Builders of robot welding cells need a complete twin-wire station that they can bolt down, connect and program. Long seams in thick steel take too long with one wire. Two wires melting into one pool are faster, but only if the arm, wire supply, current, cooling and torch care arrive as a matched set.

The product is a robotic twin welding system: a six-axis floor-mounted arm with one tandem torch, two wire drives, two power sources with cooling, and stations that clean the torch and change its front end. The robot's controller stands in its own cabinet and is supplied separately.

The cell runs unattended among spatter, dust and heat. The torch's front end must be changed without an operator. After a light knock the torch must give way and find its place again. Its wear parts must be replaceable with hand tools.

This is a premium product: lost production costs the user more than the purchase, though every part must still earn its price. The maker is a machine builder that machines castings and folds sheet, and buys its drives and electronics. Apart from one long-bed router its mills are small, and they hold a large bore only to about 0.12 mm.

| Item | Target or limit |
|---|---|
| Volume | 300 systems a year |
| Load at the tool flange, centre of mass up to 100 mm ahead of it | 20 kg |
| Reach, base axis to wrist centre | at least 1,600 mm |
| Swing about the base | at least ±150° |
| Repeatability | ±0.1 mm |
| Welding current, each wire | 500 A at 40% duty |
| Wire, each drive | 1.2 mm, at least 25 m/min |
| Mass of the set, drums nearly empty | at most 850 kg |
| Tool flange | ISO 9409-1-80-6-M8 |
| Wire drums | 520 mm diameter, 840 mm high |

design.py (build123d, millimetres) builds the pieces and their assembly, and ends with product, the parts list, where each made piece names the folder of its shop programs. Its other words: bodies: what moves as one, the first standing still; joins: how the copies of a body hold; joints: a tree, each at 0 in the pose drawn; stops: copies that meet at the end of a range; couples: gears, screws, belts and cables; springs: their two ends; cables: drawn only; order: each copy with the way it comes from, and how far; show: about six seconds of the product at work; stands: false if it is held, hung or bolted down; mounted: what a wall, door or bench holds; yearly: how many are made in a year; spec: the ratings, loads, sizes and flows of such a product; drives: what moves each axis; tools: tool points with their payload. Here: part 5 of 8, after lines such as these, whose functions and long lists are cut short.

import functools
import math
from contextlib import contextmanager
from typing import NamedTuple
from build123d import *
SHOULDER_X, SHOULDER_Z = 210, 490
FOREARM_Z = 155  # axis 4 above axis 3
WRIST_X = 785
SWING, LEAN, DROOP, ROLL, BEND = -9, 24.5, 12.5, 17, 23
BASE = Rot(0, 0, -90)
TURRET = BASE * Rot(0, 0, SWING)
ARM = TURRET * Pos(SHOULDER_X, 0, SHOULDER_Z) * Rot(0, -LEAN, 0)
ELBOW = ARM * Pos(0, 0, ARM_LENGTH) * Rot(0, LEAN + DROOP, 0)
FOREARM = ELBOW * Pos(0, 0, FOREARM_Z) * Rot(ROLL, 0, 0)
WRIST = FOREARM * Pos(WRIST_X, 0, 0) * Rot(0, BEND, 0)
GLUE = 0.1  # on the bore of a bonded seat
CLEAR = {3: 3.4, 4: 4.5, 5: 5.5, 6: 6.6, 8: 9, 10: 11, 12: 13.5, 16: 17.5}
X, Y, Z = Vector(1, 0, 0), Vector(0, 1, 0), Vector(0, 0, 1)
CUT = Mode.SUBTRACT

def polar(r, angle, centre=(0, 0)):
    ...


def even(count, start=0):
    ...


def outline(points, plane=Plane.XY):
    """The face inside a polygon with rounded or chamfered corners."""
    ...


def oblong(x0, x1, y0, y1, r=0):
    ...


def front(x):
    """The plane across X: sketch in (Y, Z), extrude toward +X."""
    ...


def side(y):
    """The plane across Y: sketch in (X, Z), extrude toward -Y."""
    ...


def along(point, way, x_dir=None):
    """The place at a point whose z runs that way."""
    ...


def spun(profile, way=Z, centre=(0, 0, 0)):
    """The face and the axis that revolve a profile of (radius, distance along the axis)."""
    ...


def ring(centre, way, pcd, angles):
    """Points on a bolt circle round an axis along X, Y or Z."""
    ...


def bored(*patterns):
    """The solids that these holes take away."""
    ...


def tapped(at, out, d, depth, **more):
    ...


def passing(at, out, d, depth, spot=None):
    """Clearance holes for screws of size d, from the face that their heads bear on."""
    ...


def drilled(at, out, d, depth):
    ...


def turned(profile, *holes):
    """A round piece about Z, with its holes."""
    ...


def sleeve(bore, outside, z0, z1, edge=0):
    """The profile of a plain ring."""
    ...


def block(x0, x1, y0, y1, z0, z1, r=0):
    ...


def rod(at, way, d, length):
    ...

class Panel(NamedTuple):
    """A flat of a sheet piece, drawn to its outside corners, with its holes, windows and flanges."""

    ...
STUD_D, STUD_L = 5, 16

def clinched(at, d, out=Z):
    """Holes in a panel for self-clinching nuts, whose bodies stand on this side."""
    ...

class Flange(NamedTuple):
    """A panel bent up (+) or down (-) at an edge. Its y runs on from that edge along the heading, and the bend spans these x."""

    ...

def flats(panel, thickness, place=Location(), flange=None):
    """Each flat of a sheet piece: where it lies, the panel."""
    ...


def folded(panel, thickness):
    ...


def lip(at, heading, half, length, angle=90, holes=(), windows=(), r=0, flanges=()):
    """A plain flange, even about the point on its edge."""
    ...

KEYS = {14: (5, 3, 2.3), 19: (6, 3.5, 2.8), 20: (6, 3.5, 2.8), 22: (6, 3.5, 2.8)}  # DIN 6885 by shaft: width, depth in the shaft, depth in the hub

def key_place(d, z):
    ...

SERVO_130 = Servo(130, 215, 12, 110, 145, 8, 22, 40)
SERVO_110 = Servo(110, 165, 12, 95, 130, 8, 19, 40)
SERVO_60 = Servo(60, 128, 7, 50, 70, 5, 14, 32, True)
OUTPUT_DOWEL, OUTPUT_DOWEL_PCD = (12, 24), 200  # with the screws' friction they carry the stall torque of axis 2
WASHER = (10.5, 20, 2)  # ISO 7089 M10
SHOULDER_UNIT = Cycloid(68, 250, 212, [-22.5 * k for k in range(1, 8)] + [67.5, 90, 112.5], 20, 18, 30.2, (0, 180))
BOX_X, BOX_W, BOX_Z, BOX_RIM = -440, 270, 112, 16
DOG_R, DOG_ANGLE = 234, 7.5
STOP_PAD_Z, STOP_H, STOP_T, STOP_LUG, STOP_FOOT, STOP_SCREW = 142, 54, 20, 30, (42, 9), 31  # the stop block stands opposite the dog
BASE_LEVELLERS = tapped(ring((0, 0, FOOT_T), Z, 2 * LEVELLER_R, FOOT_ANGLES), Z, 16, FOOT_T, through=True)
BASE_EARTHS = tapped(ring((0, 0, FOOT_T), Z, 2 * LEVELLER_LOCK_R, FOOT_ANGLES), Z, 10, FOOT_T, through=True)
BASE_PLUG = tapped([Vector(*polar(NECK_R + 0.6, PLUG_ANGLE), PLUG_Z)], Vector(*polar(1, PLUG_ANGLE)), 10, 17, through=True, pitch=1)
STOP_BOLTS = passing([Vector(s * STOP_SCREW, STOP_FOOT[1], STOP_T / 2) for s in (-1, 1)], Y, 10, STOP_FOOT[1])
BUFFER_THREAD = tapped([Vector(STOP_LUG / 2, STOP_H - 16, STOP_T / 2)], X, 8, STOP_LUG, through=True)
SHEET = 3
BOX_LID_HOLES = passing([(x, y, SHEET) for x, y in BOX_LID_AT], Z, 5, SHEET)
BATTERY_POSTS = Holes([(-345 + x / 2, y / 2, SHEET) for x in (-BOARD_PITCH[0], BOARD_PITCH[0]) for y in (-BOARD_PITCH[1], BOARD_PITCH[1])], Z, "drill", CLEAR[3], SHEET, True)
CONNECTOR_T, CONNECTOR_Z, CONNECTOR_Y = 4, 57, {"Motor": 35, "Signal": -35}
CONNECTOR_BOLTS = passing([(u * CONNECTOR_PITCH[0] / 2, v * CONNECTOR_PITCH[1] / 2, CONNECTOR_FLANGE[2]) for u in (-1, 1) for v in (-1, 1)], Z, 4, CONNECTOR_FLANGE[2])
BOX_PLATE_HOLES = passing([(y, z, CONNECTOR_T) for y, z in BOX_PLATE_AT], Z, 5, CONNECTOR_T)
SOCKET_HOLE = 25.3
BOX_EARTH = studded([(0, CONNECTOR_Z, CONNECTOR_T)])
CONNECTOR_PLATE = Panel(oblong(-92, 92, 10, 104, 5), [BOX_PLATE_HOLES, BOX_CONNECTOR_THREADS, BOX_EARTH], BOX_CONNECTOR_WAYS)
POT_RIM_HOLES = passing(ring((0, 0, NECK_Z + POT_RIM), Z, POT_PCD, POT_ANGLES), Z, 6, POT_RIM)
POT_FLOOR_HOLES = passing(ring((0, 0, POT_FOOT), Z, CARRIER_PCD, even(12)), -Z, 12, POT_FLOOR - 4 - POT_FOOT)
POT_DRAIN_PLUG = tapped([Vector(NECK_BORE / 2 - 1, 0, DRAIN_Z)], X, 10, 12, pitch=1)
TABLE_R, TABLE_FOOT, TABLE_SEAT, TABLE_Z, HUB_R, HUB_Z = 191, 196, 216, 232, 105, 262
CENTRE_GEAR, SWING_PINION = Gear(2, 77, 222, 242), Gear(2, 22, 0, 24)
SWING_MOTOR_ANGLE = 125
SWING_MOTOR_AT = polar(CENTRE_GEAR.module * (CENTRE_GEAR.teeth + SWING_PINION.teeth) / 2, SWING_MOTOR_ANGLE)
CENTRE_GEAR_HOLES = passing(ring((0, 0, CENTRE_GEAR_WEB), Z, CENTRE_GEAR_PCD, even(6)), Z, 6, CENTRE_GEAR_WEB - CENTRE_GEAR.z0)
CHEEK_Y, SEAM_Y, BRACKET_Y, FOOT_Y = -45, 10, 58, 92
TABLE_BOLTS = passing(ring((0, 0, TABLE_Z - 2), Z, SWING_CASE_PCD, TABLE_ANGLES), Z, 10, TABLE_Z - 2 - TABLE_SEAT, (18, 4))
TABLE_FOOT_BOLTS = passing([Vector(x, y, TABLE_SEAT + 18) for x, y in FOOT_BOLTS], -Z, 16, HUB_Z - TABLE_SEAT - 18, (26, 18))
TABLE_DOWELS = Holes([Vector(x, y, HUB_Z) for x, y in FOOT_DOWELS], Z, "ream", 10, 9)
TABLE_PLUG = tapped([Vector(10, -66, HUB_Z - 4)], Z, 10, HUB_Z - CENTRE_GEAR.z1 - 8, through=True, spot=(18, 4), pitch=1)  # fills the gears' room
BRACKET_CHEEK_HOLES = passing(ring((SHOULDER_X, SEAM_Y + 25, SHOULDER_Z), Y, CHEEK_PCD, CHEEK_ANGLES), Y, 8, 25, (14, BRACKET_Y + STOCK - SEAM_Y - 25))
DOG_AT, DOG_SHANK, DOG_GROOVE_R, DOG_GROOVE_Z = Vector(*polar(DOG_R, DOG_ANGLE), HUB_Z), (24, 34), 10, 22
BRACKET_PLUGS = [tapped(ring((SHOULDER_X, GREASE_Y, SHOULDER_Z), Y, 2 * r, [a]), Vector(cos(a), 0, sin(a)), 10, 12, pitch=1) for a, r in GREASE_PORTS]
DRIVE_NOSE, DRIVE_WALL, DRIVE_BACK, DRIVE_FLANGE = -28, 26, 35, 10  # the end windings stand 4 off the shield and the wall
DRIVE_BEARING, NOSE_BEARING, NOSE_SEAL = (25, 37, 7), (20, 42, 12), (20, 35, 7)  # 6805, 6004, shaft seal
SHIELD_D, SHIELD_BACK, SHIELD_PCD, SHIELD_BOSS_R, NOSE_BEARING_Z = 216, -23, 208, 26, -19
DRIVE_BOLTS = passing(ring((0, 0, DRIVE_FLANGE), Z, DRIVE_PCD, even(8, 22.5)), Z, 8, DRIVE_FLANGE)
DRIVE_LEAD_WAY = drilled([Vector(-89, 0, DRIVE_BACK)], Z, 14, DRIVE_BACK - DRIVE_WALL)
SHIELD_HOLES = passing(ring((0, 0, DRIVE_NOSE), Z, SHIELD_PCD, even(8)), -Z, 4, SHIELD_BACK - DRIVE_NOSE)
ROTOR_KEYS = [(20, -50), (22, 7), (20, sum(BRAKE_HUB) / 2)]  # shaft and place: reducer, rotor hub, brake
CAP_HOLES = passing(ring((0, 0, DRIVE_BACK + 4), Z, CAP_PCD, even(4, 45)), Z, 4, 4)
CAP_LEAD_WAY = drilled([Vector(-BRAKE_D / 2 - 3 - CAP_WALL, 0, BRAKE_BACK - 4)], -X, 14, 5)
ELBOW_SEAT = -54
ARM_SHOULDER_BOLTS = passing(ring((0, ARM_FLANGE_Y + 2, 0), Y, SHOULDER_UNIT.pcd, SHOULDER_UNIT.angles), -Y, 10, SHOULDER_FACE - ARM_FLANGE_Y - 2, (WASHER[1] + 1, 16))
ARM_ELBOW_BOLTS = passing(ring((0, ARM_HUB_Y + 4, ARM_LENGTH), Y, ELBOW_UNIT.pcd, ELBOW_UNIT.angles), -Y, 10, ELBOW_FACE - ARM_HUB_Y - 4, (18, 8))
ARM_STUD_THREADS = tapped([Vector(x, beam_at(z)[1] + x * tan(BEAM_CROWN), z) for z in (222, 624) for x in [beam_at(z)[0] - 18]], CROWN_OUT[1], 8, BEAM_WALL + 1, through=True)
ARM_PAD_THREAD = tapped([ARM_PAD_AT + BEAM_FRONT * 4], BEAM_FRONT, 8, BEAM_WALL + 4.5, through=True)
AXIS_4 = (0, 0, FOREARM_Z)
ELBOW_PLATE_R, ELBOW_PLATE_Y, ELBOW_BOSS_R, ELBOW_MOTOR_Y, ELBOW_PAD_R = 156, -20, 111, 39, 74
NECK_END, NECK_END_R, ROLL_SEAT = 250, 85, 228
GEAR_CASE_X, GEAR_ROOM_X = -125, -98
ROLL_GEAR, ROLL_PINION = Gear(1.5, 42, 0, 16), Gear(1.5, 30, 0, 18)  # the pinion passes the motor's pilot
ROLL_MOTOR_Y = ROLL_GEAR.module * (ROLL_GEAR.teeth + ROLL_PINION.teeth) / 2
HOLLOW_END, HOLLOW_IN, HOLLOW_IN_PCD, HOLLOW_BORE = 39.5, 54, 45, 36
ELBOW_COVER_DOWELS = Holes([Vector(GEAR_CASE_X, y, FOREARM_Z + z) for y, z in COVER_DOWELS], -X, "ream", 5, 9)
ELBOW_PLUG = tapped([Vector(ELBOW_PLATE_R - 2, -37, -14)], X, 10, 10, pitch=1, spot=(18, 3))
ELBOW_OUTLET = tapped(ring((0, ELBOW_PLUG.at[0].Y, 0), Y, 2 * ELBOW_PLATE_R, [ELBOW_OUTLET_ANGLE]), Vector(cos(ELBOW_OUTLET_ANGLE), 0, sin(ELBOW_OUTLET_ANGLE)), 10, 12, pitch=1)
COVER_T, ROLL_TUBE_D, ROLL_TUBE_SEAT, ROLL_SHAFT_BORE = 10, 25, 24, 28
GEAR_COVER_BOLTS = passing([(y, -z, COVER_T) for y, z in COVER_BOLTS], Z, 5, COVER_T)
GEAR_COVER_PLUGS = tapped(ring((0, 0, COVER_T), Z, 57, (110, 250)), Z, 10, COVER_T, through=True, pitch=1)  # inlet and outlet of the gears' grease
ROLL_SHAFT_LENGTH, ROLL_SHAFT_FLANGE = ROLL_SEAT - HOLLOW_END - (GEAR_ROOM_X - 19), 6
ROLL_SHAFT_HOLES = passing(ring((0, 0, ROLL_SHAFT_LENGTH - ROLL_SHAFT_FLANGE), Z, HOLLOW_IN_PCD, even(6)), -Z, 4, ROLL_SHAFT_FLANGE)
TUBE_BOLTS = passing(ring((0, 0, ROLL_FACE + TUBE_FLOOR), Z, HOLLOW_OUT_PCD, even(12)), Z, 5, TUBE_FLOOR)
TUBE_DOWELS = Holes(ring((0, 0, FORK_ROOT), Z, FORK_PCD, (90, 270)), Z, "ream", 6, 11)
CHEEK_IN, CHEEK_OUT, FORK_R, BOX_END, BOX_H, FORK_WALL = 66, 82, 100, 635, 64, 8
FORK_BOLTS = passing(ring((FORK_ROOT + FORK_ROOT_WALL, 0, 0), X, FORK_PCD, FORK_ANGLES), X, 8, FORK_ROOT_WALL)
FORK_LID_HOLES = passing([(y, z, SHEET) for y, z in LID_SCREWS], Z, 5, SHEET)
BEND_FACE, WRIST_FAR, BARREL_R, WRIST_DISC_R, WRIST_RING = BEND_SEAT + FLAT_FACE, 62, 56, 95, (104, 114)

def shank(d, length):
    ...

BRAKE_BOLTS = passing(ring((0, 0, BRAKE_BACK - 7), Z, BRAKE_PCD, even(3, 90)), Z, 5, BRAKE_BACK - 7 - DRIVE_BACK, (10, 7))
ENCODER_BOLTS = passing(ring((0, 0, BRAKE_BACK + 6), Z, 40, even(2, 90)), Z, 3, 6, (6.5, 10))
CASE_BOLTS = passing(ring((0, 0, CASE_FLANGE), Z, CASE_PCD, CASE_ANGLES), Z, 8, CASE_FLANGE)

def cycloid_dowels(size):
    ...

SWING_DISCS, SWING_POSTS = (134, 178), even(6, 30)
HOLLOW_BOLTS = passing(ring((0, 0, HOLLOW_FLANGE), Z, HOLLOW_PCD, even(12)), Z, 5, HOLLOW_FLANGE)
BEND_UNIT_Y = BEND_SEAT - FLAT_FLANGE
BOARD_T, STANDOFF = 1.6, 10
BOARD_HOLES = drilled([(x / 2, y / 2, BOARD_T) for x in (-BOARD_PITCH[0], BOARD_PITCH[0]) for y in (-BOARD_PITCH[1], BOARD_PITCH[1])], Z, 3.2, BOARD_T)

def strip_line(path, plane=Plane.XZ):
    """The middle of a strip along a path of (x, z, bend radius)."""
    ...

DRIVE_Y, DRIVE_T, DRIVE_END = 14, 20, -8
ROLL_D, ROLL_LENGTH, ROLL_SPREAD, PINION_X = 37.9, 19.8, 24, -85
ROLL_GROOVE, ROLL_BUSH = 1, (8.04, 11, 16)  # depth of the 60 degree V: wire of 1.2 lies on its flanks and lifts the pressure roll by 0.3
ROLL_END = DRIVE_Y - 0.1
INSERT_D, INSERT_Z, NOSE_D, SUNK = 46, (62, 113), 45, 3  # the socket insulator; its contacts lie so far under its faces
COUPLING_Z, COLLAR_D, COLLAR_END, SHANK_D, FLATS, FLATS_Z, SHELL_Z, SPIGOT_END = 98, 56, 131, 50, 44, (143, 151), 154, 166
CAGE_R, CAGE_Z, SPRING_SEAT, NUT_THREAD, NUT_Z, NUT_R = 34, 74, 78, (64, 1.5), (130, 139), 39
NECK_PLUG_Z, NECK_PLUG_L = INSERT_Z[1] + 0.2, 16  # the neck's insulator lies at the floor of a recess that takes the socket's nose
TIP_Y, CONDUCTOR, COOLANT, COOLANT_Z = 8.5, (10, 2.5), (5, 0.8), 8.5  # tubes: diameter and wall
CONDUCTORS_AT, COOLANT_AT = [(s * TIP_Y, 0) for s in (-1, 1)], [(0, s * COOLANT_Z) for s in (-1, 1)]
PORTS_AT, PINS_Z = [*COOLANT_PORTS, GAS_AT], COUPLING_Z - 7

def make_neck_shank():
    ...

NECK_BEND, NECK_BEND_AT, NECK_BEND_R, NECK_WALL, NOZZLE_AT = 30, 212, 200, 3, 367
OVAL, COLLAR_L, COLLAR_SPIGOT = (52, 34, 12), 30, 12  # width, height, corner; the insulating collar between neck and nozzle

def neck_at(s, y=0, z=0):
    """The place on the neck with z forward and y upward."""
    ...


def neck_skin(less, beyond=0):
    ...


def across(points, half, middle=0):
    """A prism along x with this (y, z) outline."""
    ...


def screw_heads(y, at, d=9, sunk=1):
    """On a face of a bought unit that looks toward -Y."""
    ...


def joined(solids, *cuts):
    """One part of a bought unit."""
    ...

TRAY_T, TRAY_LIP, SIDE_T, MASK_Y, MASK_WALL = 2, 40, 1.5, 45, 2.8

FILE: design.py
DRUM_AT, DRUM_R, DRUM_H, DRUM_RIM = [(80, 2190), (645, 1776)], 260, 840, 845
DRUM_NECK_Z, DRUM_BEAD_R, DRUM_BEAD_Z, LID_BARB = 800, 250, 832, 0.5  # the lid's skirt snaps under the drum's rolled rim
LID_SCREW_Z = (808, 826)
LID_THREADS = [tapped([Vector(s * DRUM_R, 0, z) for z in LID_SCREW_Z], X * s, 6, 11, through=True) for s in (-1, 1)]


@functools.cache
def make_drum():
    r, neck = DRUM_R - 4, DRUM_BEAD_R - LID_BARB - 0.2
    return turned([
        (0, 0), (r + 6, 0, 3), (r + 6, 18, 3), (r, 18), (r, 636), (r + 4, 642), (r, 648), (r, DRUM_NECK_Z - 1), (neck, DRUM_NECK_Z - 1), (neck, DRUM_BEAD_Z), (DRUM_BEAD_R, DRUM_BEAD_Z), (DRUM_BEAD_R, DRUM_H, -2),
        (neck - 4, DRUM_H), (neck - 4, DRUM_NECK_Z - 5), (r - 4, DRUM_NECK_Z - 8), (r - 4, 22), (0, 22),
    ])


@functools.cache
def make_drum_lid():
    barb, room = DRUM_BEAD_R - LID_BARB, DRUM_BEAD_R + 0.2
    return turned([(10, DRUM_H), (room, DRUM_H), (room, DRUM_BEAD_Z - 0.1), (barb, DRUM_BEAD_Z - 0.1), (barb, DRUM_NECK_Z, -2), (DRUM_R, DRUM_NECK_Z), (DRUM_R, DRUM_RIM, 2), (10, DRUM_RIM)], *LID_THREADS)


@functools.cache
def make_drum_wire():
    """Nearly used up"""
    return turned(sleeve(330, 2 * DRUM_R - 32, 22, 72))


BRIDGE_Z, BRIDGE_HALF, POST_T, KNOB_X, REEL_X, REEL_H, REEL_CAP = 975, (305, 30), 4, 200, -50, 230, 28
REEL_PLAN = [(-112, -60, 10), (5, -85, 40), (80, -30, 30), (80, 75, 10), (-112, 75, 10)]
REEL_SCREWS = (-90, 60)
BRIDGE_REEL_HOLES = passing([(REEL_X + x, 0, 0) for x in REEL_SCREWS], -Z, 6, SHEET)
BRIDGE_BEAM = Panel(
    oblong(-BRIDGE_HALF[0], BRIDGE_HALF[0], -BRIDGE_HALF[1], BRIDGE_HALF[1]),
    [BRIDGE_REEL_HOLES, drilled([(REEL_X, 0)], Z, 14, SHEET)],
    [oblong(s * KNOB_X - 20, s * KNOB_X + 20, -3.5, 3.5, 3) for s in (-1, 1)],
    [lip((0, s * BRIDGE_HALF[1]), 90 * s, BRIDGE_HALF[0], 30, -90, [drilled([(s * x, 18) for x in (-167, -100, 70, 167)], Z, 7, SHEET)]) for s in (-1, 1)],
)
POST_HALF, POST_DROPS, POST_WING = 23, [BRIDGE_Z - SHEET - z for z in LID_SCREW_Z], 50
POST_GUSSET = Flange((-POST_HALF, POST_WING + 18), 180, (-POST_WING, POST_WING), -90, Panel([(-POST_WING, 0), (POST_WING, 0), (POST_WING, 24, 3), (-POST_WING, 46, 3)], [drilled([(24 - POST_WING, 24)], Z, 10, POST_T)]))
POST_LEG = lip((DRUM_R + POST_T, 0), 0, POST_HALF, POST_DROPS[0] + 10, -90, [passing([(0, drop) for drop in POST_DROPS], Z, 6, POST_T)], r=4, flanges=[POST_GUSSET])
BRIDGE_POST = Panel(oblong(KNOB_X - 20, DRUM_R + POST_T, -POST_HALF, POST_HALF), [clinched([(KNOB_X, 0)], 6, -Z)], flanges=[POST_LEG])
REEL_THREADS = tapped([Vector(x, 0, 0) for x in REEL_SCREWS], -Z, 6, 12)
REEL_OUTLET_THREAD = tapped([Vector(0, 0, REEL_H - 2 * REEL_CAP)], Z, 16, 14)
REEL_KNOB_THREAD = tapped([Vector(REEL_SCREWS[0], 0, REEL_H - 2 * REEL_CAP)], Z, 6, 12)


@functools.cache
def make_bridge_beam():
    return folded(BRIDGE_BEAM, SHEET)


@functools.cache
def make_bridge_post():
    return folded(BRIDGE_POST, POST_T)


@functools.cache
def make_clamping_knob():
    return turned([*shank(6, 12), (8, 0), (8, 20), (30, 24), (30, 34, 3), (0, 34)])


@functools.cache
def make_unreeler():
    body = Solid.extrude(outline(REEL_PLAN), (0, 0, REEL_H - 2 * REEL_CAP))
    heads = [head for y, at in ((-77, [(-38, 23), (-43, 66), (-43, 82), (-38, 129)]), (-79, [(-27, 144), (1, 142), (1, 10)]), (-64, [(36, 39), (36, 107), (36, 150)])) for head in screw_heads(y, at, 6, 8)]
    latch = block(REEL_PLAN[0][0] - 5, REEL_PLAN[0][0] + 1, 15, 60, 55, 90, 2)
    door_seam = [block(REEL_PLAN[0][0] - 1, REEL_PLAN[0][0] + 1.5, -46, -44, 0, REEL_H), block(-82, -80, -70, -64, 0, REEL_H)]
    return joined([body, latch, *heads, rod((REEL_PLAN[0][0], 0, 150), -X, 30, 24)], [block(-16, 12, -90, -70, z, z + 34) for z in (31, 84)], door_seam, rod((0, 0, 0), Z, 8, REEL_H), bored(REEL_THREADS, REEL_OUTLET_THREAD, REEL_KNOB_THREAD))


@functools.cache
def make_unreeler_knob():
    return turned([*shank(6, REEL_CAP + 10), (14, 0), (12, 20, 4), (0, 20)])


@functools.cache
def make_unreeler_cap():
    cap = Solid.extrude_taper(outline([(x + math.copysign(6, x), y * 1.06, r + 4) for x, y, r in REEL_PLAN]), (0, 0, REEL_CAP), 12)
    return joined(cap, [rod((0, 0, 0), Z, 16.5, REEL_CAP), *(rod((x, 0, 0), Z, CLEAR[6], REEL_CAP) for x in REEL_SCREWS)])


@functools.cache
def make_unreeler_outlet():
    return turned([(2, -REEL_CAP - 12), (8, -REEL_CAP - 12, -1), (8, 0), (13, 0), (13, 48), (9, 52), (9, 80, -1), (5.2, 80), (5.2, 58), (2, 58)])


CLEANER = Pos(500, 350, 0)
CABINET_W, CABINET_D, CABINET_Z, CABINET_T = 525, 540, (62, 592), 4
DOOR, DRAWER = (218, 490, 88, 462), (35, 490, 484, 567)  # x and z
PLINTH_BOLTS = passing([(x, y, CABINET_T) for x in (80, CABINET_W - 80) for y in (60, CABINET_D - 60)], Z, 6, CABINET_T)
REAMER_BOLTS = passing([(x, 275, CABINET_Z[1] + 6) for x in (345, 480)], Z, 6, 6)
COIL_BOLTS = passing([(x, 343, CABINET_Z[1] + 6) for x in (215, 298)], Z, 6, 6)
POST_BOLTS = passing([(22, y, SHEET) for y in (215, 290)], Z, 6, SHEET)
PLINTH_X, PLINTH_Y = (42, CABINET_W - 42), (12, CABINET_D - 12)
PLINTH_HALF = [(b - a) / 2 - 7 for a, b in (PLINTH_X, PLINTH_Y)]
PLINTH = Panel(
    oblong(*PLINTH_X, *PLINTH_Y),
    [clinched(PLINTH_BOLTS.at, 6, -Z)],
    flanges=[
        *(lip((CABINET_W / 2, y), 90 * s, PLINTH_HALF[0], CABINET_Z[0], -90) for s, y in zip((-1, 1), PLINTH_Y)),
        *(lip((x, CABINET_D / 2), 90 - 90 * s, PLINTH_HALF[1], CABINET_Z[0], -90, flanges=[lip((0, CABINET_Z[0]), 90, PLINTH_HALF[1], 54, 90, [drilled([(u, 32) for u in (-220, 220)], Z, 13.5, SHEET)], r=5)]) for s, x in zip((-1, 1), PLINTH_X)),
    ],
)
CABINET_FLOOR = Panel(oblong(0, CABINET_W, 0, CABINET_D, 4), [PLINTH_BOLTS])
CABINET_TOP = Panel(oblong(0, CABINET_W, 0, CABINET_D, 4), [clinched(REAMER_BOLTS.at + COIL_BOLTS.at + POST_BOLTS.at, 6, -Z)])


# The door swings on a welded piano hinge and shuts on a magnet; the drawer's box runs in a channel
HINGE_L, HINGE_LEAF, HINGE_T, HINGE_KNUCKLE, HINGE_PIN, HINGE_ROLL = 300, 12.5, 0.8, 3.4, 1.8, 20
DOOR_OPENS = 101  # there its grip meets the wall
DOOR_MAGNET = drilled([(DOOR[1] - 10, sum(DOOR[2:]) / 2, TRAY_T)], Z, 15 + GLUE, TRAY_T)
DRAWER_DEPTH = 400


def opening(x0, x1, z0, z1):
    return x0 + 22, x1 - 22, z0 + 10, z1 - 10


def cabinet_wall(holes=(), fronts=()):
    z0, z1 = CABINET_Z[0] + CABINET_T, CABINET_Z[1] - CABINET_T
    return Panel(oblong(0, CABINET_W, z0, z1), holes, [oblong(*opening(*sizes), 2) for sizes in fronts], [lip((CABINET_W, (z0 + z1) / 2), 0, (z1 - z0) / 2, CABINET_D - TRAY_T, -90)])


def cabinet_panel(x0, x1, z0, z1, windows=()):
    half = (x1 - x0) / 2
    grip = Panel([(-half, 0), (half, 0), (half, 12), (half - 70, 32, 20), (70 - half, 32, 20), (-half, 12)])
    return Panel(oblong(x0, x1, z0, z1), (), windows, [Flange((x0 + half, z1), 90, (-half, half), 110, grip)])


CABINET_FRONT, CABINET_BACK = cabinet_wall([DOOR_MAGNET], (DOOR, DRAWER)), cabinet_wall()
CABINET_DOOR, CABINET_DRAWER = cabinet_panel(*DOOR, [oblong(244, 256, z, z + 78, 2) for z in (110, 200, 290)]), cabinet_panel(*DRAWER)
*DRAWER_X, DRAWER_FLOOR, DRAWER_ROOF = opening(*DRAWER)
DRAWER_H, GUIDE_HALF = DRAWER_ROOF - DRAWER_FLOOR, CABINET_D / 2 - TRAY_T
DRAWER_GUIDE = Panel(
    oblong(DRAWER_X[0] - TRAY_T, DRAWER_X[1] + TRAY_T, TRAY_T, CABINET_D - TRAY_T),
    windows=[oblong(DRAWER_X[0] + 40, DRAWER_X[1] - 40, 50, CABINET_D - 50, 10)],
    flanges=[lip((x + s * TRAY_T, CABINET_D / 2), 90 - 90 * s, GUIDE_HALF, DRAWER_H + 2 * TRAY_T, flanges=[lip((0, DRAWER_H + 2 * TRAY_T), 90, GUIDE_HALF, 14)]) for s, x in zip((-1, 1), DRAWER_X)],
)
DRAWER_BOX = Panel(
    oblong(DRAWER_X[0] + 0.5, DRAWER_X[1] - 0.5, 0, DRAWER_DEPTH),
    flanges=[
        lip((sum(DRAWER_X) / 2, DRAWER_DEPTH), 90, (DRAWER_X[1] - DRAWER_X[0]) / 2 - 5.5, DRAWER_H - 1),
        *(lip((x - s * 0.5, DRAWER_DEPTH / 2 - 2.5), 90 - 90 * s, DRAWER_DEPTH / 2 - 2.5, DRAWER_H - 1) for s, x in zip((-1, 1), DRAWER_X)),
    ],
)
CANISTER_GUARD = Panel(oblong(2, 38, 195, 310), [POST_BOLTS], flanges=[lip((2, 252.5), 180, 57.5, 396, holes=[drilled([(8, z) for z in (287, 319, 340, 362)], Z, 9, SHEET)], r=4)])


def make_cleaner_plinth():
    return folded(PLINTH, SHEET)


def make_cabinet_floor():
    return folded(CABINET_FLOOR, CABINET_T)


def make_cabinet_top():
    return folded(CABINET_TOP, CABINET_T)


def make_cabinet_front():
    return folded(CABINET_FRONT, TRAY_T)


def make_cabinet_back():
    return folded(CABINET_BACK, TRAY_T)


def make_cabinet_door():
    return folded(CABINET_DOOR, TRAY_T)


def make_cabinet_drawer():
    return folded(CABINET_DRAWER, TRAY_T)


def make_drawer_guide():
    return folded(DRAWER_GUIDE, TRAY_T)


def make_drawer_box():
    return folded(DRAWER_BOX, TRAY_T)


def hinge_leaf(s):
    """Shut, about Z: the wall's leaf (1) holds the pin, the door's (-1) turns on it."""
    r, rolls = HINGE_KNUCKLE / 2, range(s > 0, HINGE_L // HINGE_ROLL, 2)
    with BuildPart() as leaf:
        add([block(0, HINGE_LEAF, *sorted((s * r, s * (r - HINGE_T))), 0, HINGE_L), rod((0, 0, 0), Z, HINGE_KNUCKLE, HINGE_L)])
        add([block(-r - 1, r + 0.3, -r - 1, r + 1, k * HINGE_ROLL - 0.1, (k + 1) * HINGE_ROLL + 0.1) for k in rolls], mode=CUT)
        add(rod((0, 0, 0), Z, HINGE_PIN + 0.06 * (s < 0), HINGE_L), mode=Mode.ADD if s > 0 else CUT)
    return leaf.part


def make_canister_guard():
    return folded(CANISTER_GUARD, SHEET)


COIL_X, COIL_Y, COIL_TOP = (42, 313), (15, 330), 1030
INLET_Z, COIL_INLET, REAMER_INLETS = 680, (255, COIL_Y[1], 32, 20), [(385, 260, 25, 18), (440, 260, 14, 18)]  # mains; control and air: x, y, diameter, length
COIL_FACE = (COIL_X[0] + 20, COIL_X[1] - 26, COIL_Y[0], COIL_Y[0] + 10, 636, 984)


def make_magnetic_cleaner():
    body = across(oblong(*COIL_Y, CABINET_Z[1], COIL_TOP, 14), (COIL_X[1] - COIL_X[0]) / 2, sum(COIL_X) / 2)
    foot, inlet = block(200, COIL_X[1], COIL_Y[1] - 20, 356, CABINET_Z[1], CABINET_Z[1] + 6), rod((*COIL_INLET[:2], INLET_Z), Y, *COIL_INLET[2:])
    wells = [rod((x, COIL_Y[0] - 1, z), Y, 14, 9) for x in (85, 287) for z in (601, 619, 1000)]
    grips = [block(120, 250, COIL_Y[0] - 1, COIL_Y[0] + 25, *z) for z in ((COIL_TOP - 14, COIL_TOP), (CABINET_Z[1], CABINET_Z[1] + 18))]
    frame_y, deck = (70, COIL_Y[1] - 30), COIL_TOP - 26
    top = block(*COIL_X, *frame_y, deck, COIL_TOP) - [block(x, x + 20, 90, 140, deck, deck + 16, 3) for x in (COIL_X[0] + 2, COIL_X[1] - 22)]  # the clamps on its lid stay
    seams = [block(COIL_X[0], COIL_X[0] + 1, *sizes) for sizes in ((44, 46, CABINET_Z[1], COIL_TOP), (46, frame_y[1], deck - 22, deck - 20), (frame_y[1], frame_y[1] + 2, CABINET_Z[1], COIL_TOP))]
    return joined([body, foot, inlet], [block(*COIL_FACE), top], [*wells, *grips, rod((COIL_X[0], 60, 876), X, 9, 2)], seams, bored(COIL_BOLTS))


def make_cleaner_panel():
    x0, x1, y0, y1, z0, z1 = COIL_FACE
    return joined([block(x0, x1, y0 + 6, y1, z0, z1), *(rod((251, y0 + 6, z), -Y, 34, 22) for z in (671, 717)), *screw_heads(y0 + 6, [(68, 771), (193, 771)]), *screw_heads(y0 + 6, [(232, 730), (270, 698)], 7)])


def make_cleaner_display():
    keys = [block(x - 7, x + 7, COIL_Y[0] + 3, COIL_Y[0] + 4, 879, 899) for x in range(123, 212, 22)]
    return joined(block(67, 262, COIL_Y[0] + 3, COIL_Y[0] + 6, 822, 955), block(107, 222, COIL_Y[0] + 3, COIL_Y[0] + 4, 871, 908) - keys)


BRUSH_Y = (125, 255)


def make_reamer():
    column = [block(323, 503, 15, 260, CABINET_Z[1], 990), block(323, 503, 260, 290, CABINET_Z[1], CABINET_Z[1] + 6), rod((400, 90, 990), Z, 70, 30)]
    head = across([(-25, 797), (15, 790), (15, 985), (-5, 985), (-25, 917)], 95, 425)
    brush = [block(503, 745, *BRUSH_Y, 830, 905), block(721, 745, *BRUSH_Y, 905, 1000), Solid.extrude(outline([(503, 697), (620, 697), (700, 728), (700, 830), (503, 830)], side(BRUSH_Y[1])), (0, BRUSH_Y[0] - BRUSH_Y[1], 0))]
    inlets = [rod((x, y, INLET_Z), Y, d, length) for x, y, d, length in REAMER_INLETS]
    return joined([*column, head, *brush, *inlets, *screw_heads(-25, [(347, 831), (471, 831), (347, 906), (471, 906)]), *screw_heads(15, [(347, 773), (471, 773)], 6)], bored(REAMER_BOLTS))


def make_brush_hood():
    return joined(Solid.extrude(outline([(505, 905), (720, 905), (720, 1010), (680, 1052), (505, 1052)], side(BRUSH_Y[1])), (0, BRUSH_Y[0] - BRUSH_Y[1], 0)))


def make_canister():
    return joined([block(2, 190, 340, 530, CABINET_Z[1], 975, 20), rod((60, 400, 975), Z, 50, 16)])


CHANGER = Pos(1099, -118, 0) * Rot(0, 0, -3)
COLUMN_W, COLUMN_D, COLUMN_T, COLUMN_Z, COLUMN_LIP = 168, 280, 4, (6, 741), 42
COLUMN_BOLTS = [(x, z) for x in (34, 136) for z in (394, 494, 594, 694)] + [(85, 659)]
BLANK_AT, CHANGER_SOCKET, PORT_COVER_AT = [(COLUMN_W / 2, z) for z in (48, 123)], (54, 240), (126, 240)  # x, z
BLANK_SCREWS, PORT_SCREWS = ([(s * x, k * z) for s in (-1, 1) for k in (-1, 1)] for x, z in ((45, 29), (18, 70)))
CHANGER_PORT, COVER_SCREW_IN, COVER_SCREW_Z = (49, 340), 26, (115, 665)


def column_side(s):
    """The front (-1) or the back of the column, with its lip."""
    flat = lambda points: [(s * z, COLUMN_W - x) for x, z in points]
    span = tuple(sorted(s * z for z in COLUMN_Z))
    edge = Panel(oblong(*span, 0, COLUMN_LIP), [clinched([(s * z, COVER_SCREW_IN) for z in COVER_SCREW_Z], 6)])
    round_about = lambda centres, points: flat([(x + u, z + v) for x, z in centres for u, v in points])
    holes = [
        passing(flat(COLUMN_BOLTS), Z, 8, COLUMN_T), passing(round_about(BLANK_AT, BLANK_SCREWS) + round_about([CHANGER_SOCKET], PORT_SCREWS), Z, 4, COLUMN_T),
        tapped(round_about([PORT_COVER_AT], PORT_SCREWS), Z, 4, COLUMN_T, through=True), drilled(flat([CHANGER_PORT]), Z, SOCKET_HOLE, COLUMN_T),
    ]
    windows = [oblong(s * z - high, s * z + high, COLUMN_W - x - wide, COLUMN_W - x + wide, 3) for centres, wide, high in ((BLANK_AT, 55, 22), ([CHANGER_SOCKET], 29, 61), ([PORT_COVER_AT], 22, 61)) for x, z in centres]
    return Flange((0, COLUMN_D * (s > 0)), 90 * s, span, 90, Panel(oblong(*span, 0, COLUMN_W), holes * (s < 0), windows * (s < 0), [Flange((0, COLUMN_W), 90, span, 90, edge)]))


COLUMN = Panel(oblong(*COLUMN_Z, 0, COLUMN_D), flanges=[column_side(-1), column_side(1)])
COLUMN_COVER_HOLES = passing([(y, z, TRAY_T) for y in (COVER_SCREW_IN, COLUMN_D - COVER_SCREW_IN) for z in COVER_SCREW_Z], Z, 6, TRAY_T)
COLUMN_COVER = Panel(oblong(4, COLUMN_D - 4, COLUMN_Z[0] + 4, COLUMN_Z[1] - 4, 3), [COLUMN_COVER_HOLES], [oblong(133, 205, 505, 600, 3), oblong(108, 215, 642, 656, 3)])
COLUMN_FOOT = Panel(oblong(-50, COLUMN_W + 50, -12, 50, 10), [drilled([(x, 19, COLUMN_Z[0]) for x in (-28, COLUMN_W + 28)], Z, 13.5, COLUMN_Z[0])])
BLANKING_PLATE = Panel(oblong(-62, 62, -36, 36, 3), [clinched(BLANK_SCREWS, 4, -Z)])
PORT_COVER = Panel(oblong(-33, 33, -78, 78, 3), [passing([(*p, TRAY_T) for p in PORT_SCREWS], Z, 4, TRAY_T)])
SOCKET_PLATE = PORT_COVER._replace(holes=[clinched(PORT_SCREWS, 4, -Z), drilled([(0, 0, TRAY_T)], Z, SOCKET_HOLE, TRAY_T)])


def make_changer_column():
    return folded(COLUMN, COLUMN_T)


def make_column_cover():
    return folded(COLUMN_COVER, TRAY_T)


@functools.cache
def make_column_foot():
    return folded(COLUMN_FOOT, COLUMN_Z[0])


@functools.cache
def make_blanking_plate():
    return folded(BLANKING_PLATE, TRAY_T)


def make_port_cover():
    return folded(PORT_COVER, TRAY_T)


def make_socket_plate():
    return folded(SOCKET_PLATE, TRAY_T)


RACK_THREADS = tapped([Vector(x, COLUMN_T, z) for x, z in COLUMN_BOLTS], -Y, 8, 14, through=True)
RACK_Z, SPARE_X, SPARE_Y, FORK_Z = (COLUMN_Z[1], 842), -78, (359, 256, 174, 85), 780  # the forks stand out so far that the wrist clears the hood
LIFTERS = ring((0, 0, 0), Z, 2 * NUT_R + 5, even(4, 45))  # pins that push the torch's sleeve back
RACK_HOOD_THREADS = tapped([Vector(36, y, RACK_Z[1]) for y in (20, 380)], Z, 6, 12)
RACK_HOOD = Panel(oblong(8, 53, -45, 447), [passing(RACK_HOOD_THREADS.at, Z, 6, TRAY_T)], flanges=[lip((8, 201), 180, 246, 123, holes=[drilled([(u, 24) for u in (92, -142)], Z, 16, TRAY_T), drilled([(229, 91)], Z, 6, TRAY_T)], flanges=[lip((0, 123), 90, 246, 20, -90), lip((-246, 65), 180, 50, 24, -90, r=8)])])


def make_neck_rack():
    low = RACK_Z[0] + 12
    deck = [block(14, COLUMN_W - 14, COLUMN_T, COLUMN_T + 14, 375, RACK_Z[0]), block(-4, COLUMN_W + 4, -4, 340, RACK_Z[0], low), block(COLUMN_W + 4, 292, -4, 60, RACK_Z[0] - 10, low + 32)]
    thick, mouth = FLATS_Z[1] - FLATS_Z[0], SPARE_X - 36
    fork = block(mouth, 10, -40, 40, FORK_Z - thick, FORK_Z, 8) - block(mouth - 20, SPARE_X + SHANK_D / 2 + 0.2, -FLATS / 2 - 0.2, FLATS / 2 + 0.2, low, FORK_Z, 10)
    cylinder = block(mouth, SPARE_X + 60, -38, 38, FORK_Z - 30, FORK_Z - 12, 8) - block(mouth - 20, SPARE_X + 27, -27, 27, low - 10, FORK_Z, 10)
    lifters = [rod(p + Vector(SPARE_X, 0, FORK_Z - 20), Z, 4, 21.5) for p in LIFTERS]
    rail = [block(0, 110, -50, 553, low, RACK_Z[1]), *(Pos(0, y) * part for y in SPARE_Y for part in (fork, cylinder, *lifters))]
    bin_and_shelf = [block(60, 170, 400, 570, 411, 668), block(70, 100, 420, 450, 668, low), block(4, 30, COLUMN_D + 14, COLUMN_D + 34, 250, RACK_Z[0]), block(0, 90, COLUMN_D + 34, 540, 318, 326)]
    gusset = across([(COLUMN_D + 30, 255), (COLUMN_D + 120, 320), (COLUMN_D + 30, 320)], 3, 17)
    arm = [(-30, 820, 8), (1, 820), (1, 832), (-18, 832), (-18, 868, 8), (4, 868), (4, 880), (-30, 880, 20)]
    arms = [Solid.extrude(outline(arm, side(y)), (0, 8, 0)) for y in (-30, 440)]
    return joined([*deck, *rail, *bin_and_shelf, gusset, *arms], [rod((0, y, 806), X, 6, 8) for y in (-15, 30, 490, 540)], bored(RACK_THREADS, RACK_HOOD_THREADS))


def make_rack_hood():
    return folded(RACK_HOOD, TRAY_T)


# The spare necks have the frame of the torch, and the shank and pins of the working neck
SPARE_HUNG = along((0, 0, FORK_Z + FLATS_Z[0]), -Y, -Z)
SPARE_TUBE_D, SPARE_NOZZLE, SPARE_PATH = 19, (23, 100), [(215, 0), (306, 0, 100), polar(44, -35, (306, 0))]
SPARE_TIPS = {"twin": neck_at(NOZZLE_AT), "single": along((SPARE_PATH[-1][0], 0, SPARE_PATH[-1][1]), X.rotate(Axis.Y, 35))}


def spare_coupling(stem, conductors):
    axis = along((0, 0, 0), X)
    with BuildPart() as neck:
        add([axis * make_neck_shank(), rod((NECK_PLUG_Z, 0, 0), X, INSERT_D, NECK_PLUG_L), rod((NECK_PLUG_Z, 0, 0), X, 40, SPIGOT_END - NECK_PLUG_Z), *stem])
        for at, (d, wall) in ((conductors, CONDUCTOR), (PORTS_AT, COOLANT)):
            add([rod((PINS_Z, *p), X, d, NECK_PLUG_Z - PINS_Z) for p in at])
            add([rod((PINS_Z, *p), X, d - 2 * wall, NECK_PLUG_Z - PINS_Z) for p in at], mode=CUT)
    return neck.part


def make_spare_twin_neck():
    collar = SPARE_TIPS["twin"] * block(-OVAL[0] / 2, OVAL[0] / 2, -OVAL[1] / 2, OVAL[1] / 2, -COLLAR_L - 1, 0, OVAL[2])
    return spare_coupling([neck_skin(0), collar], CONDUCTORS_AT)


def make_spare_single_coupling():
    face, axis = spun([(0, SHELL_Z), (SHANK_D / 2, SHELL_Z), (SHANK_D / 2, 168), (26, 168), (26, 189), (17, 200), (16, SPARE_PATH[0][0]), (0, SPARE_PATH[0][0])], X)
    return spare_coupling([Solid.revolve(face, 360, axis)], CONDUCTORS_AT[:1])


def make_spare_single_neck():
    line = strip_line(SPARE_PATH)
    return joined([Solid.sweep(Face(Wire.make_circle(SPARE_TUBE_D / 2, front(SPARE_PATH[0][0]))), line), rod((SPARE_PATH[0][0], 0, 0), X, SPARE_NOZZLE[0], 29)])


def make_spare_single_nozzle():
    r, length = SPARE_NOZZLE[0] / 2, SPARE_NOZZLE[1]
    return turned([(0, 0), (r, 0), (r, length - 15), (r - 2, length), (r - 4, length), (r - 4, 60), (0, 60)])


# ---------------------------------------------------------------- the order of assembly: every copy gets its place and its body
AT, BODIES, JOINS, ORDER = {}, {"base": []}, [], []
LEVELS = [ORDER]


def toward(frame, way):
    return tuple(round(v, 6) for v in (frame * Pos(way)).position - frame.position)


def point(frame, *xyz):
    return tuple(round(v, 3) for v in (frame * Pos(*xyz)).position)


def copy(name, body, place):
    AT.setdefault(name, []).append(place)
    BODIES.setdefault(body, []).append(f"{name}-{len(AT[name])}")
    return BODIES[body][-1]


def step(copies, frame, way, travel, **more):
    LEVELS[-1].append({"put": copies, **({"from": toward(frame, way), "travel": travel} if LEVELS[-1] and travel else {}), **more})


def fit(name, body, place, way=Z, travel=60, **joins):
    """One copy, which comes that way in its own frame."""
    piece = copy(name, body, place)
    step([piece], place, way, travel)
    JOINS.extend([piece, other, how] for how, other in joins.items())
    return piece


def unit(place, parts, way=Z, travel=60):
    """Pieces that go in together, as the parts of a bought unit do: name, body and, if it has one, a place of its own."""
    pieces = [copy(name, body, place * (own[0] if own else Location())) for name, body, *own in parts]
    step(pieces, place, way, travel)
    return pieces


def several(name, body, places, travel):
    pieces = [copy(name, body, place) for place in places]
    step(pieces, places[0], Z, travel)
    return pieces


def screws(body, frame, holes, d, length, kind="Screw"):
    return several(f"{kind} M{d}x{length}", body, [frame * place for place in getattr(holes, "places", holes)], length + 2)


def on_face(holes, height):
    """The places of screws that bear so high over these threads."""
    return [place * Pos(0, 0, height) for place in holes.places]


def dowels(body, frame, holes, length, sunk, pressed_in):
    for pin in several(f"Dowel {holes.d}x{length}", body, [frame * place for place in on_face(holes, -sunk)], length):
        JOINS.append([pin, pressed_in, "press"])


def taper_plugs(body, frame, ports, travel=15):
    for port in ports:
        fit("Taper plug", body, frame * on_face(port, -3)[0], travel=travel)


def socket_in(name, body, places, thread, wall, travel=15):
    several(name, body, places, travel)
    several(f"Lock nut M{thread}", body, [place * Pos(0, 0, -wall) * Rot(180, 0, 0) for place in places], travel)


def key(body, frame, d, z, shaft):
    return fit(f"Key {KEYS[d][0]}", body, frame * key_place(d, z), travel=8, press=shaft)


def feed_roll(body, carrier, place, turn):
    with group(f"{body} with bush", place, -Z, 25):
        roll = fit("Feed roll", body, place * Rot(0, 0, turn))
        fit("Roll bush", body, place * Pos(0, 0, ROLL_END - (ROLL_LENGTH + ROLL_BUSH[2]) / 2), travel=20, press=roll)
    fit("Shoulder screw 20", carrier, place * Pos(0, 0, DRIVE_Y) * Rot(180, 0, 0), travel=34)


def grommets(hole, places):
    several(f"Grommet {hole}", "base", places, 10)


def bearing(name, place, inner, outer, way, travel, shaft, housing=None):
    rings = unit(place, [(f"Bearing {name} inner ring", inner), (f"Bearing {name} outer ring", outer)], way, travel)
    JOINS.extend([piece, other, how] for piece, other, how in zip(rings, (shaft, housing), ("press", "glue")) if other)
    return rings


def servo(size, place, body, rotor_body, spin=0):
    """A servo motor with its key. Gives its stator, its rotor and the rotor's place."""
    name, turned_to = f"Servo {size.side}", Rot(0, 0, spin)
    _, stator, rotor, *_ = unit(place, [(f"{name} case", body), (f"{name} stator", body), (f"{name} rotor", rotor_body, turned_to), (f"{name} brake", body), (f"{name} encoder", body)])
    key(rotor_body, place * turned_to, size.shaft, size.key_z, rotor)
    return stator, rotor, place * turned_to


def cycloid(name, place, body, link, turn, rotor_body, travel):
    with group(f"{name} reducer".lower(), place, Z, travel):
        parts = unit(place, [(f"{name} reducer case", body), (f"{name} reducer bearing", body), *((f"{name} reducer {part}", link, Rot(0, 0, turn)) for part in ("carrier", "discs")), (f"{name} reducer input", rotor_body)])
        fit("Reducer O-ring", body, place * Pos(0, 0, 1.15), -Z, 25)
    screws(body, place, CASE_BOLTS, 8, 30)
    return parts[4], parts[2]


@contextmanager
def group(name, frame, way, travel, **more):
    LEVELS.append([])
    yield
    steps = LEVELS.pop()
    LEVELS[-1].append({"group": name, "steps": steps})
    step([f"@{name}"], frame, way, travel, **more)


def sheet(name, body, place, panel, thickness, way=Z, travel=60, empty=(), **joins):
    """A sheet piece with the nuts and studs that are pressed into it, but for these holes."""
    with group(f"{name} {len(AT.get(name, ())) + 1}".lower(), place, way, travel):
        piece = fit(name, body, place, **joins)
        for at, flat, _ in flats(panel, thickness):
            for holes in flat.holes:
                if holes.kind.startswith(("Clinch", "Stud")) and not any(holes is other for other in empty):
                    stud, up = holes.kind.startswith("Stud"), holes.out.Z > 0
                    places = [place * at * Pos(*tuple(p)[:2], thickness * (up != stud)) * Rot(180 * (not up), 0, 0) for p in holes.at]
                    pressed = [copy(holes.kind, body, p) for p in places]
                    step(pressed, places[0], -Z if stud else Z, STUD_L + 2 if stud else 6)
                    JOINS.extend([other, piece, "press"] for other in pressed)
    return piece


def meshing(heading, teeth):
    """The turn of a gear that shows a gap to its mate, which lies behind it along that heading."""
    return heading + 180 + 180 / teeth

# Every screw of the arm goes in with thread locker, every joint face of a grease room with flange sealant, and keyed hubs with retaining compound.
# Each grease room has an inlet and an outlet; the strain wave reducers come sealed and greased for life.
# Base and axis 1
with group("base", BASE, Z, 60):
    fit("Base", "base", BASE)
    pot = fit("Reducer pot", "base", BASE, travel=90)
    screws("base", BASE, POT_RIM_HOLES, 6, 16)
    with group("swing reducer", BASE, Z, 90):
        geared = Rot(0, 0, SWING + SWING_MOTOR_ANGLE)
        swing_unit = unit(BASE, [("Swing reducer carrier", "base"), ("Swing reducer discs", "base"), ("Swing reducer case", "turret", Rot(0, 0, SWING)), ("Swing reducer input", "swing input", geared), *(("Swing reducer bearing", "base", Pos(0, 0, z)) for z in (116, SWING_DISCS[1] + 0.1))], travel=90)
        fit("Centre gear", "swing input", BASE * geared)
        screws("swing input", BASE * geared, CENTRE_GEAR_HOLES, 6, 20)
    several("Screw M12x40", "base", [BASE * place for place in POT_FLOOR_HOLES.places], 130)
    fit("Swing tube", "base", BASE, Z, 190, press=pot)
for plug_place in BASE_PLUG.places:
    fit("Grease plug", "base", BASE * plug_place, travel=12)
taper_plugs("base", BASE, [POT_DRAIN_PLUG], 45)
stop_block = BASE * Rot(0, 0, DOG_ANGLE) * along((-DOG_R - STOP_T / 2, 0, STOP_PAD_Z), X)
fit("Stop block", "base", stop_block, Y, 20)
screws("base", stop_block, STOP_BOLTS, 10, 20)
for buffer_side in (BUFFER_THREAD, BUFFER_THREAD.reversed):
    fit("Stop buffer", "base", stop_block * buffer_side.places[0], travel=18)
several("Levelling bolt", "base", [BASE * place for place in on_face(BASE_LEVELLERS, 20)], 42)
screws("base", BASE, BASE_EARTHS, 10, 16)
socket_plate = BASE * along((BOX_X, 0, 0), -X, -Y)
with group("connector plate", socket_plate, Z, 20):
    sheet("Connector plate", "base", socket_plate, CONNECTOR_PLATE, CONNECTOR_T)
    several("Nut M5", "base", [socket_plate * place for place in BOX_EARTH.places], STUD_L)
    for name, y in CONNECTOR_Y.items():
        connector = socket_plate * Pos(y, CONNECTOR_Z, CONNECTOR_T)
        fit(f"{name} connector", "base", connector, travel=25)
        screws("base", connector, CONNECTOR_BOLTS, 4, 8)
screws("base", socket_plate, BOX_PLATE_HOLES, 5, 12)


def board(name, body, wall, posts, way):
    """A board on four standoffs, on the side of a wall that z points away from (-1) or toward (1)."""
    places = [wall * Pos(p[0], p[1], SHEET * (way > 0)) * Rot(90 - 90 * way, 0, 0) for p in posts]
    middle = wall * Pos(sum(p[0] for p in posts) / 4, sum(p[1] for p in posts) / 4, SHEET * (way > 0)) * Rot(90 - 90 * way, 0, 0) * Pos(0, 0, STANDOFF)
    several("Standoff", body, places, 15)
    screws(body, Location(), [place * Pos(0, 0, -SHEET) * Rot(180, 0, 0) for place in places], 3, 8)
    fit(name, body, middle)
    screws(body, middle, BOARD_HOLES, 3, 6)
    return middle


box_lid = BASE * Pos(0, 0, BOX_Z)
with group("box lid", BASE, Z, 60):
    fit("Box lid", "base", box_lid)
    BATTERY_BOARD_AT = board("Battery board", "base", box_lid, BATTERY_POSTS.at, -1)
screws("base", box_lid, BOX_LID_HOLES, 5, 12)

with group("turret", TURRET, Z, 90):
    table = fit("Turret table", "turret", TURRET)
    fit("Grease plug", "turret", TURRET * TABLE_PLUG.places[0], travel=12)
    dowels("turret", TURRET, TABLE_DOWELS, 20, 8, table)
    fit("Shoulder bracket", "turret", TURRET)
    screws("turret", TURRET, TABLE_FOOT_BOLTS, 16, 50)
    fit("Stop dog", "turret", TURRET * Pos(DOG_AT), -Z, 40)
    screws("turret", TURRET, [along(DOG_AT + Vector(0, DOG_GROOVE_R + 16, DOG_GROOVE_Z), Y)], 8, 16, "Set screw")
    taper_plugs("turret", TURRET, BRACKET_PLUGS)
screws("turret", TURRET, TABLE_BOLTS, 10, 30)
fit("Swing seal", "turret", TURRET * Pos(0, 0, HUB_Z) * Rot(180, 0, 0), -Z, 15, press=table)
SWING_MOTOR = TURRET * Pos(*SWING_MOTOR_AT, HUB_Z) * Rot(0, 0, SWING_MOTOR_ANGLE)
with group("swing motor", TURRET, Z, 60):
    swing_stator, swing_rotor, spindle = servo(SERVO_130, SWING_MOTOR, "turret", "swing rotor", meshing(0, SWING_PINION.teeth))
    fit("Swing pinion", "swing rotor", spindle * Pos(0, 0, -SERVO_130.reach), -Z, 30, glue=swing_rotor)
screws("turret", SWING_MOTOR, SERVO_130.bolts, 8, 20)

# Axis 2
SHOULDER_UNIT_AT, SHOULDER_DRIVE = TURRET * along((SHOULDER_X, SEAM_Y, SHOULDER_Z), -Y), TURRET * along((SHOULDER_X, BRACKET_Y, SHOULDER_Z), Y)
shoulder_input, shoulder_carrier = cycloid("Shoulder", SHOULDER_UNIT_AT, "turret", "arm", LEAN, "shoulder rotor", 40)
with group("shoulder drive", SHOULDER_DRIVE, Z, 80):
    housing = fit("Drive housing", "turret", SHOULDER_DRIVE)
    fit("Shoulder stator", "turret", SHOULDER_DRIVE, -Z, 50, glue=housing)
    with group("shoulder rotor", SHOULDER_DRIVE, -Z, 120):
        shaft = fit("Rotor shaft", "shoulder rotor", SHOULDER_DRIVE)
        key("shoulder rotor", SHOULDER_DRIVE, *ROTOR_KEYS[1], shaft)
        hub = fit("Rotor hub", "shoulder rotor", SHOULDER_DRIVE, -Z, 80, glue=shaft)
        fit("Shoulder magnets", "shoulder rotor", SHOULDER_DRIVE, -Z, 40, glue=hub)
        nose_rings = bearing("6004", SHOULDER_DRIVE * Pos(0, 0, NOSE_BEARING_Z), "shoulder rotor", "turret", -Z, 60, shaft)
    bearing("6805", SHOULDER_DRIVE * Pos(0, 0, DRIVE_BACK - DRIVE_BEARING[2]), "shoulder rotor", "turret", Z, 70, shaft, housing)
    shield = fit("Drive shield", "turret", SHOULDER_DRIVE, -Z, 60, glue=nose_rings[1], press=housing)
    screws("turret", SHOULDER_DRIVE, SHIELD_HOLES, 4, 12, "Button screw")
    fit("Drive seal", "turret", SHOULDER_DRIVE * Pos(0, 0, DRIVE_NOSE + NOSE_SEAL[2]) * Rot(180, 0, 0), Z, 45, press=shield)
    key("shoulder rotor", SHOULDER_DRIVE, *ROTOR_KEYS[0], shaft)
    key("shoulder rotor", SHOULDER_DRIVE, *ROTOR_KEYS[2], shaft)
    unit(SHOULDER_DRIVE, [("Brake magnet", "turret"), ("Brake disc", "shoulder rotor")])
    screws("turret", SHOULDER_DRIVE, BRAKE_BOLTS, 5, 35)
    fit("Shoulder encoder", "turret", SHOULDER_DRIVE, travel=25)
    screws("turret", SHOULDER_DRIVE, ENCODER_BOLTS, 3, 10)
    cap = fit("Drive cap", "turret", SHOULDER_DRIVE)
    screws("turret", SHOULDER_DRIVE, CAP_HOLES, 4, 12)
    for lead_way, wall in ((DRIVE_LEAD_WAY, housing), (CAP_LEAD_WAY, cap)):
        fit("Cable bush", "turret", SHOULDER_DRIVE * lead_way.places[0], travel=8, press=wall)
screws("turret", SHOULDER_DRIVE, DRIVE_BOLTS, 8, 20)
fit("Shoulder cheek", "turret", TURRET, -Y, 90)
screws("turret", TURRET, BRACKET_CHEEK_HOLES, 8, 40)
dowels("arm", SHOULDER_UNIT_AT * Rot(0, 0, LEAN), cycloid_dowels(SHOULDER_UNIT), OUTPUT_DOWEL[1], 13, shoulder_carrier)
fit("Lower arm", "arm", ARM, -Y, 40)
several("Washer M10", "arm", [ARM * place for place in ARM_SHOULDER_BOLTS.places], 32)  # captive on their screws
screws("arm", ARM, on_face(ARM_SHOULDER_BOLTS, WASHER[2]), 10, 30)
screws("arm", ARM, ARM_STUD_THREADS, 8, 12)
screws("arm", ARM, ARM_PAD_THREAD, 8, 12)

# Axes 3 and 4, built on the bench
ELBOW_UNIT_AT, ELBOW_MOTOR = ELBOW * along((0, ELBOW_SEAT, 0), -Y), ELBOW * along((0, ELBOW_MOTOR_Y, 0), Y)
ROLL_AXIS, ROLL_TURNED = ELBOW * along(AXIS_4, X), FOREARM * along((0, 0, 0), X)
GEAR_COVER = ELBOW * along((GEAR_CASE_X, 0, FOREARM_Z), -X)
ROLL_MOTOR = GEAR_COVER * Pos(ROLL_MOTOR_Y, 0, COVER_T) * Rot(0, 0, -90)
with group("elbow", ELBOW, Y, 60):
    housing = fit("Elbow housing", "elbow", ELBOW)
    fit("Grease plug", "elbow", ELBOW * ELBOW_PLUG.places[0], travel=12)
    taper_plugs("elbow", ELBOW, [ELBOW_OUTLET])
    elbow_input, elbow_carrier = cycloid("Elbow", ELBOW_UNIT_AT, "elbow", "arm", LEAN + DROOP, "elbow rotor", 100)
    with group("elbow motor", ELBOW_MOTOR, Z, 60):
        elbow_stator, elbow_rotor, _ = servo(SERVO_110, ELBOW_MOTOR * Rot(0, 0, 180), "elbow", "elbow rotor", 180)
    screws("elbow", ELBOW_MOTOR, SERVO_110.bolts, 8, 25)
    roll_unit_at, roll_shaft_at = ROLL_AXIS * Pos(0, 0, ROLL_SEAT), ROLL_AXIS * Pos(0, 0, ROLL_SEAT - HOLLOW_END - ROLL_SHAFT_LENGTH)
    with group("roll reducer", ROLL_AXIS, Z, 390):
        roll_unit = unit(roll_unit_at, [("Roll reducer spline", "elbow"), ("Roll reducer cup", "forearm", Rot(0, 0, ROLL)), ("Roll reducer generator", "roll input")])
        shaft = fit("Roll shaft", "roll input", roll_shaft_at, -Z, 20)
        screws("roll input", roll_shaft_at, ROLL_SHAFT_HOLES, 4, 12)
    screws("elbow", roll_unit_at, HOLLOW_BOLTS, 5, 20)
    bearing("61807", ROLL_AXIS * Pos(0, 0, GEAR_ROOM_X), "roll input", "elbow", -Z, 50, shaft)
    fit("Roll gear", "roll input", roll_shaft_at, -Z, 40, press=shaft)
    dowels("elbow", ELBOW, ELBOW_COVER_DOWELS, 16, 8, housing)
    with group("roll motor", GEAR_COVER, Z, 50):
        cover = fit("Gear cover", "elbow", GEAR_COVER)
        several("Grease plug", "elbow", [GEAR_COVER * place for place in GEAR_COVER_PLUGS.places], 12)
        with group("roll servo", GEAR_COVER, Z, 45):
            roll_stator, roll_rotor, spindle = servo(SERVO_60, ROLL_MOTOR, "elbow", "roll rotor", 90 + meshing(0, ROLL_PINION.teeth))
            fit("Roll pinion", "roll rotor", spindle * Pos(0, 0, -SERVO_60.reach - 1), -Z, 25, glue=roll_rotor)
        screws("elbow", ROLL_MOTOR, SERVO_60.bolts, 5, 16)
    screws("elbow", GEAR_COVER, GEAR_COVER_BOLTS, 5, 20)
screws("arm", ARM, ARM_ELBOW_BOLTS, 10, 65)
with group("forearm tube", ROLL_TURNED, Z, 430):
    tube = fit("Forearm tube", "forearm", ROLL_TURNED)
    fit("Roll tube", "forearm", ROLL_TURNED, -Z, 30, press=tube)
    dowels("forearm", ROLL_TURNED, TUBE_DOWELS, 18, 10, tube)
screws("forearm", ROLL_TURNED, TUBE_BOLTS, 5, 30)
fit("Roll seal", "elbow", GEAR_COVER * Pos(0, 0, COVER_T) * Rot(180, 0, 0), -Z, 15, press=cover)
fork = fit("Wrist fork", "forearm", FOREARM, X, 20)
screws("forearm", FOREARM, FORK_BOLTS, 8, 30)
fork_lid = FOREARM * along((BOX_END, 0, 0), X)
fit("Fork lid", "forearm", fork_lid, travel=270)
screws("forearm", fork_lid, FORK_LID_HOLES, 5, 12)

# Axes 5 and 6
BEND_UNIT_AT, CROSS_AXIS, FLANGE_AXIS = FOREARM * along((WRIST_X, BEND_UNIT_Y, 0), Y), WRIST * along((0, 0, 0), Y), WRIST * along((0, 0, 0), X)
FLANGE_UNIT_AT, CROSS_SPIN = FLANGE_AXIS * Pos(0, 0, WRIST_RING[1]), CROSS_AXIS * Rot(0, 0, -BEND)
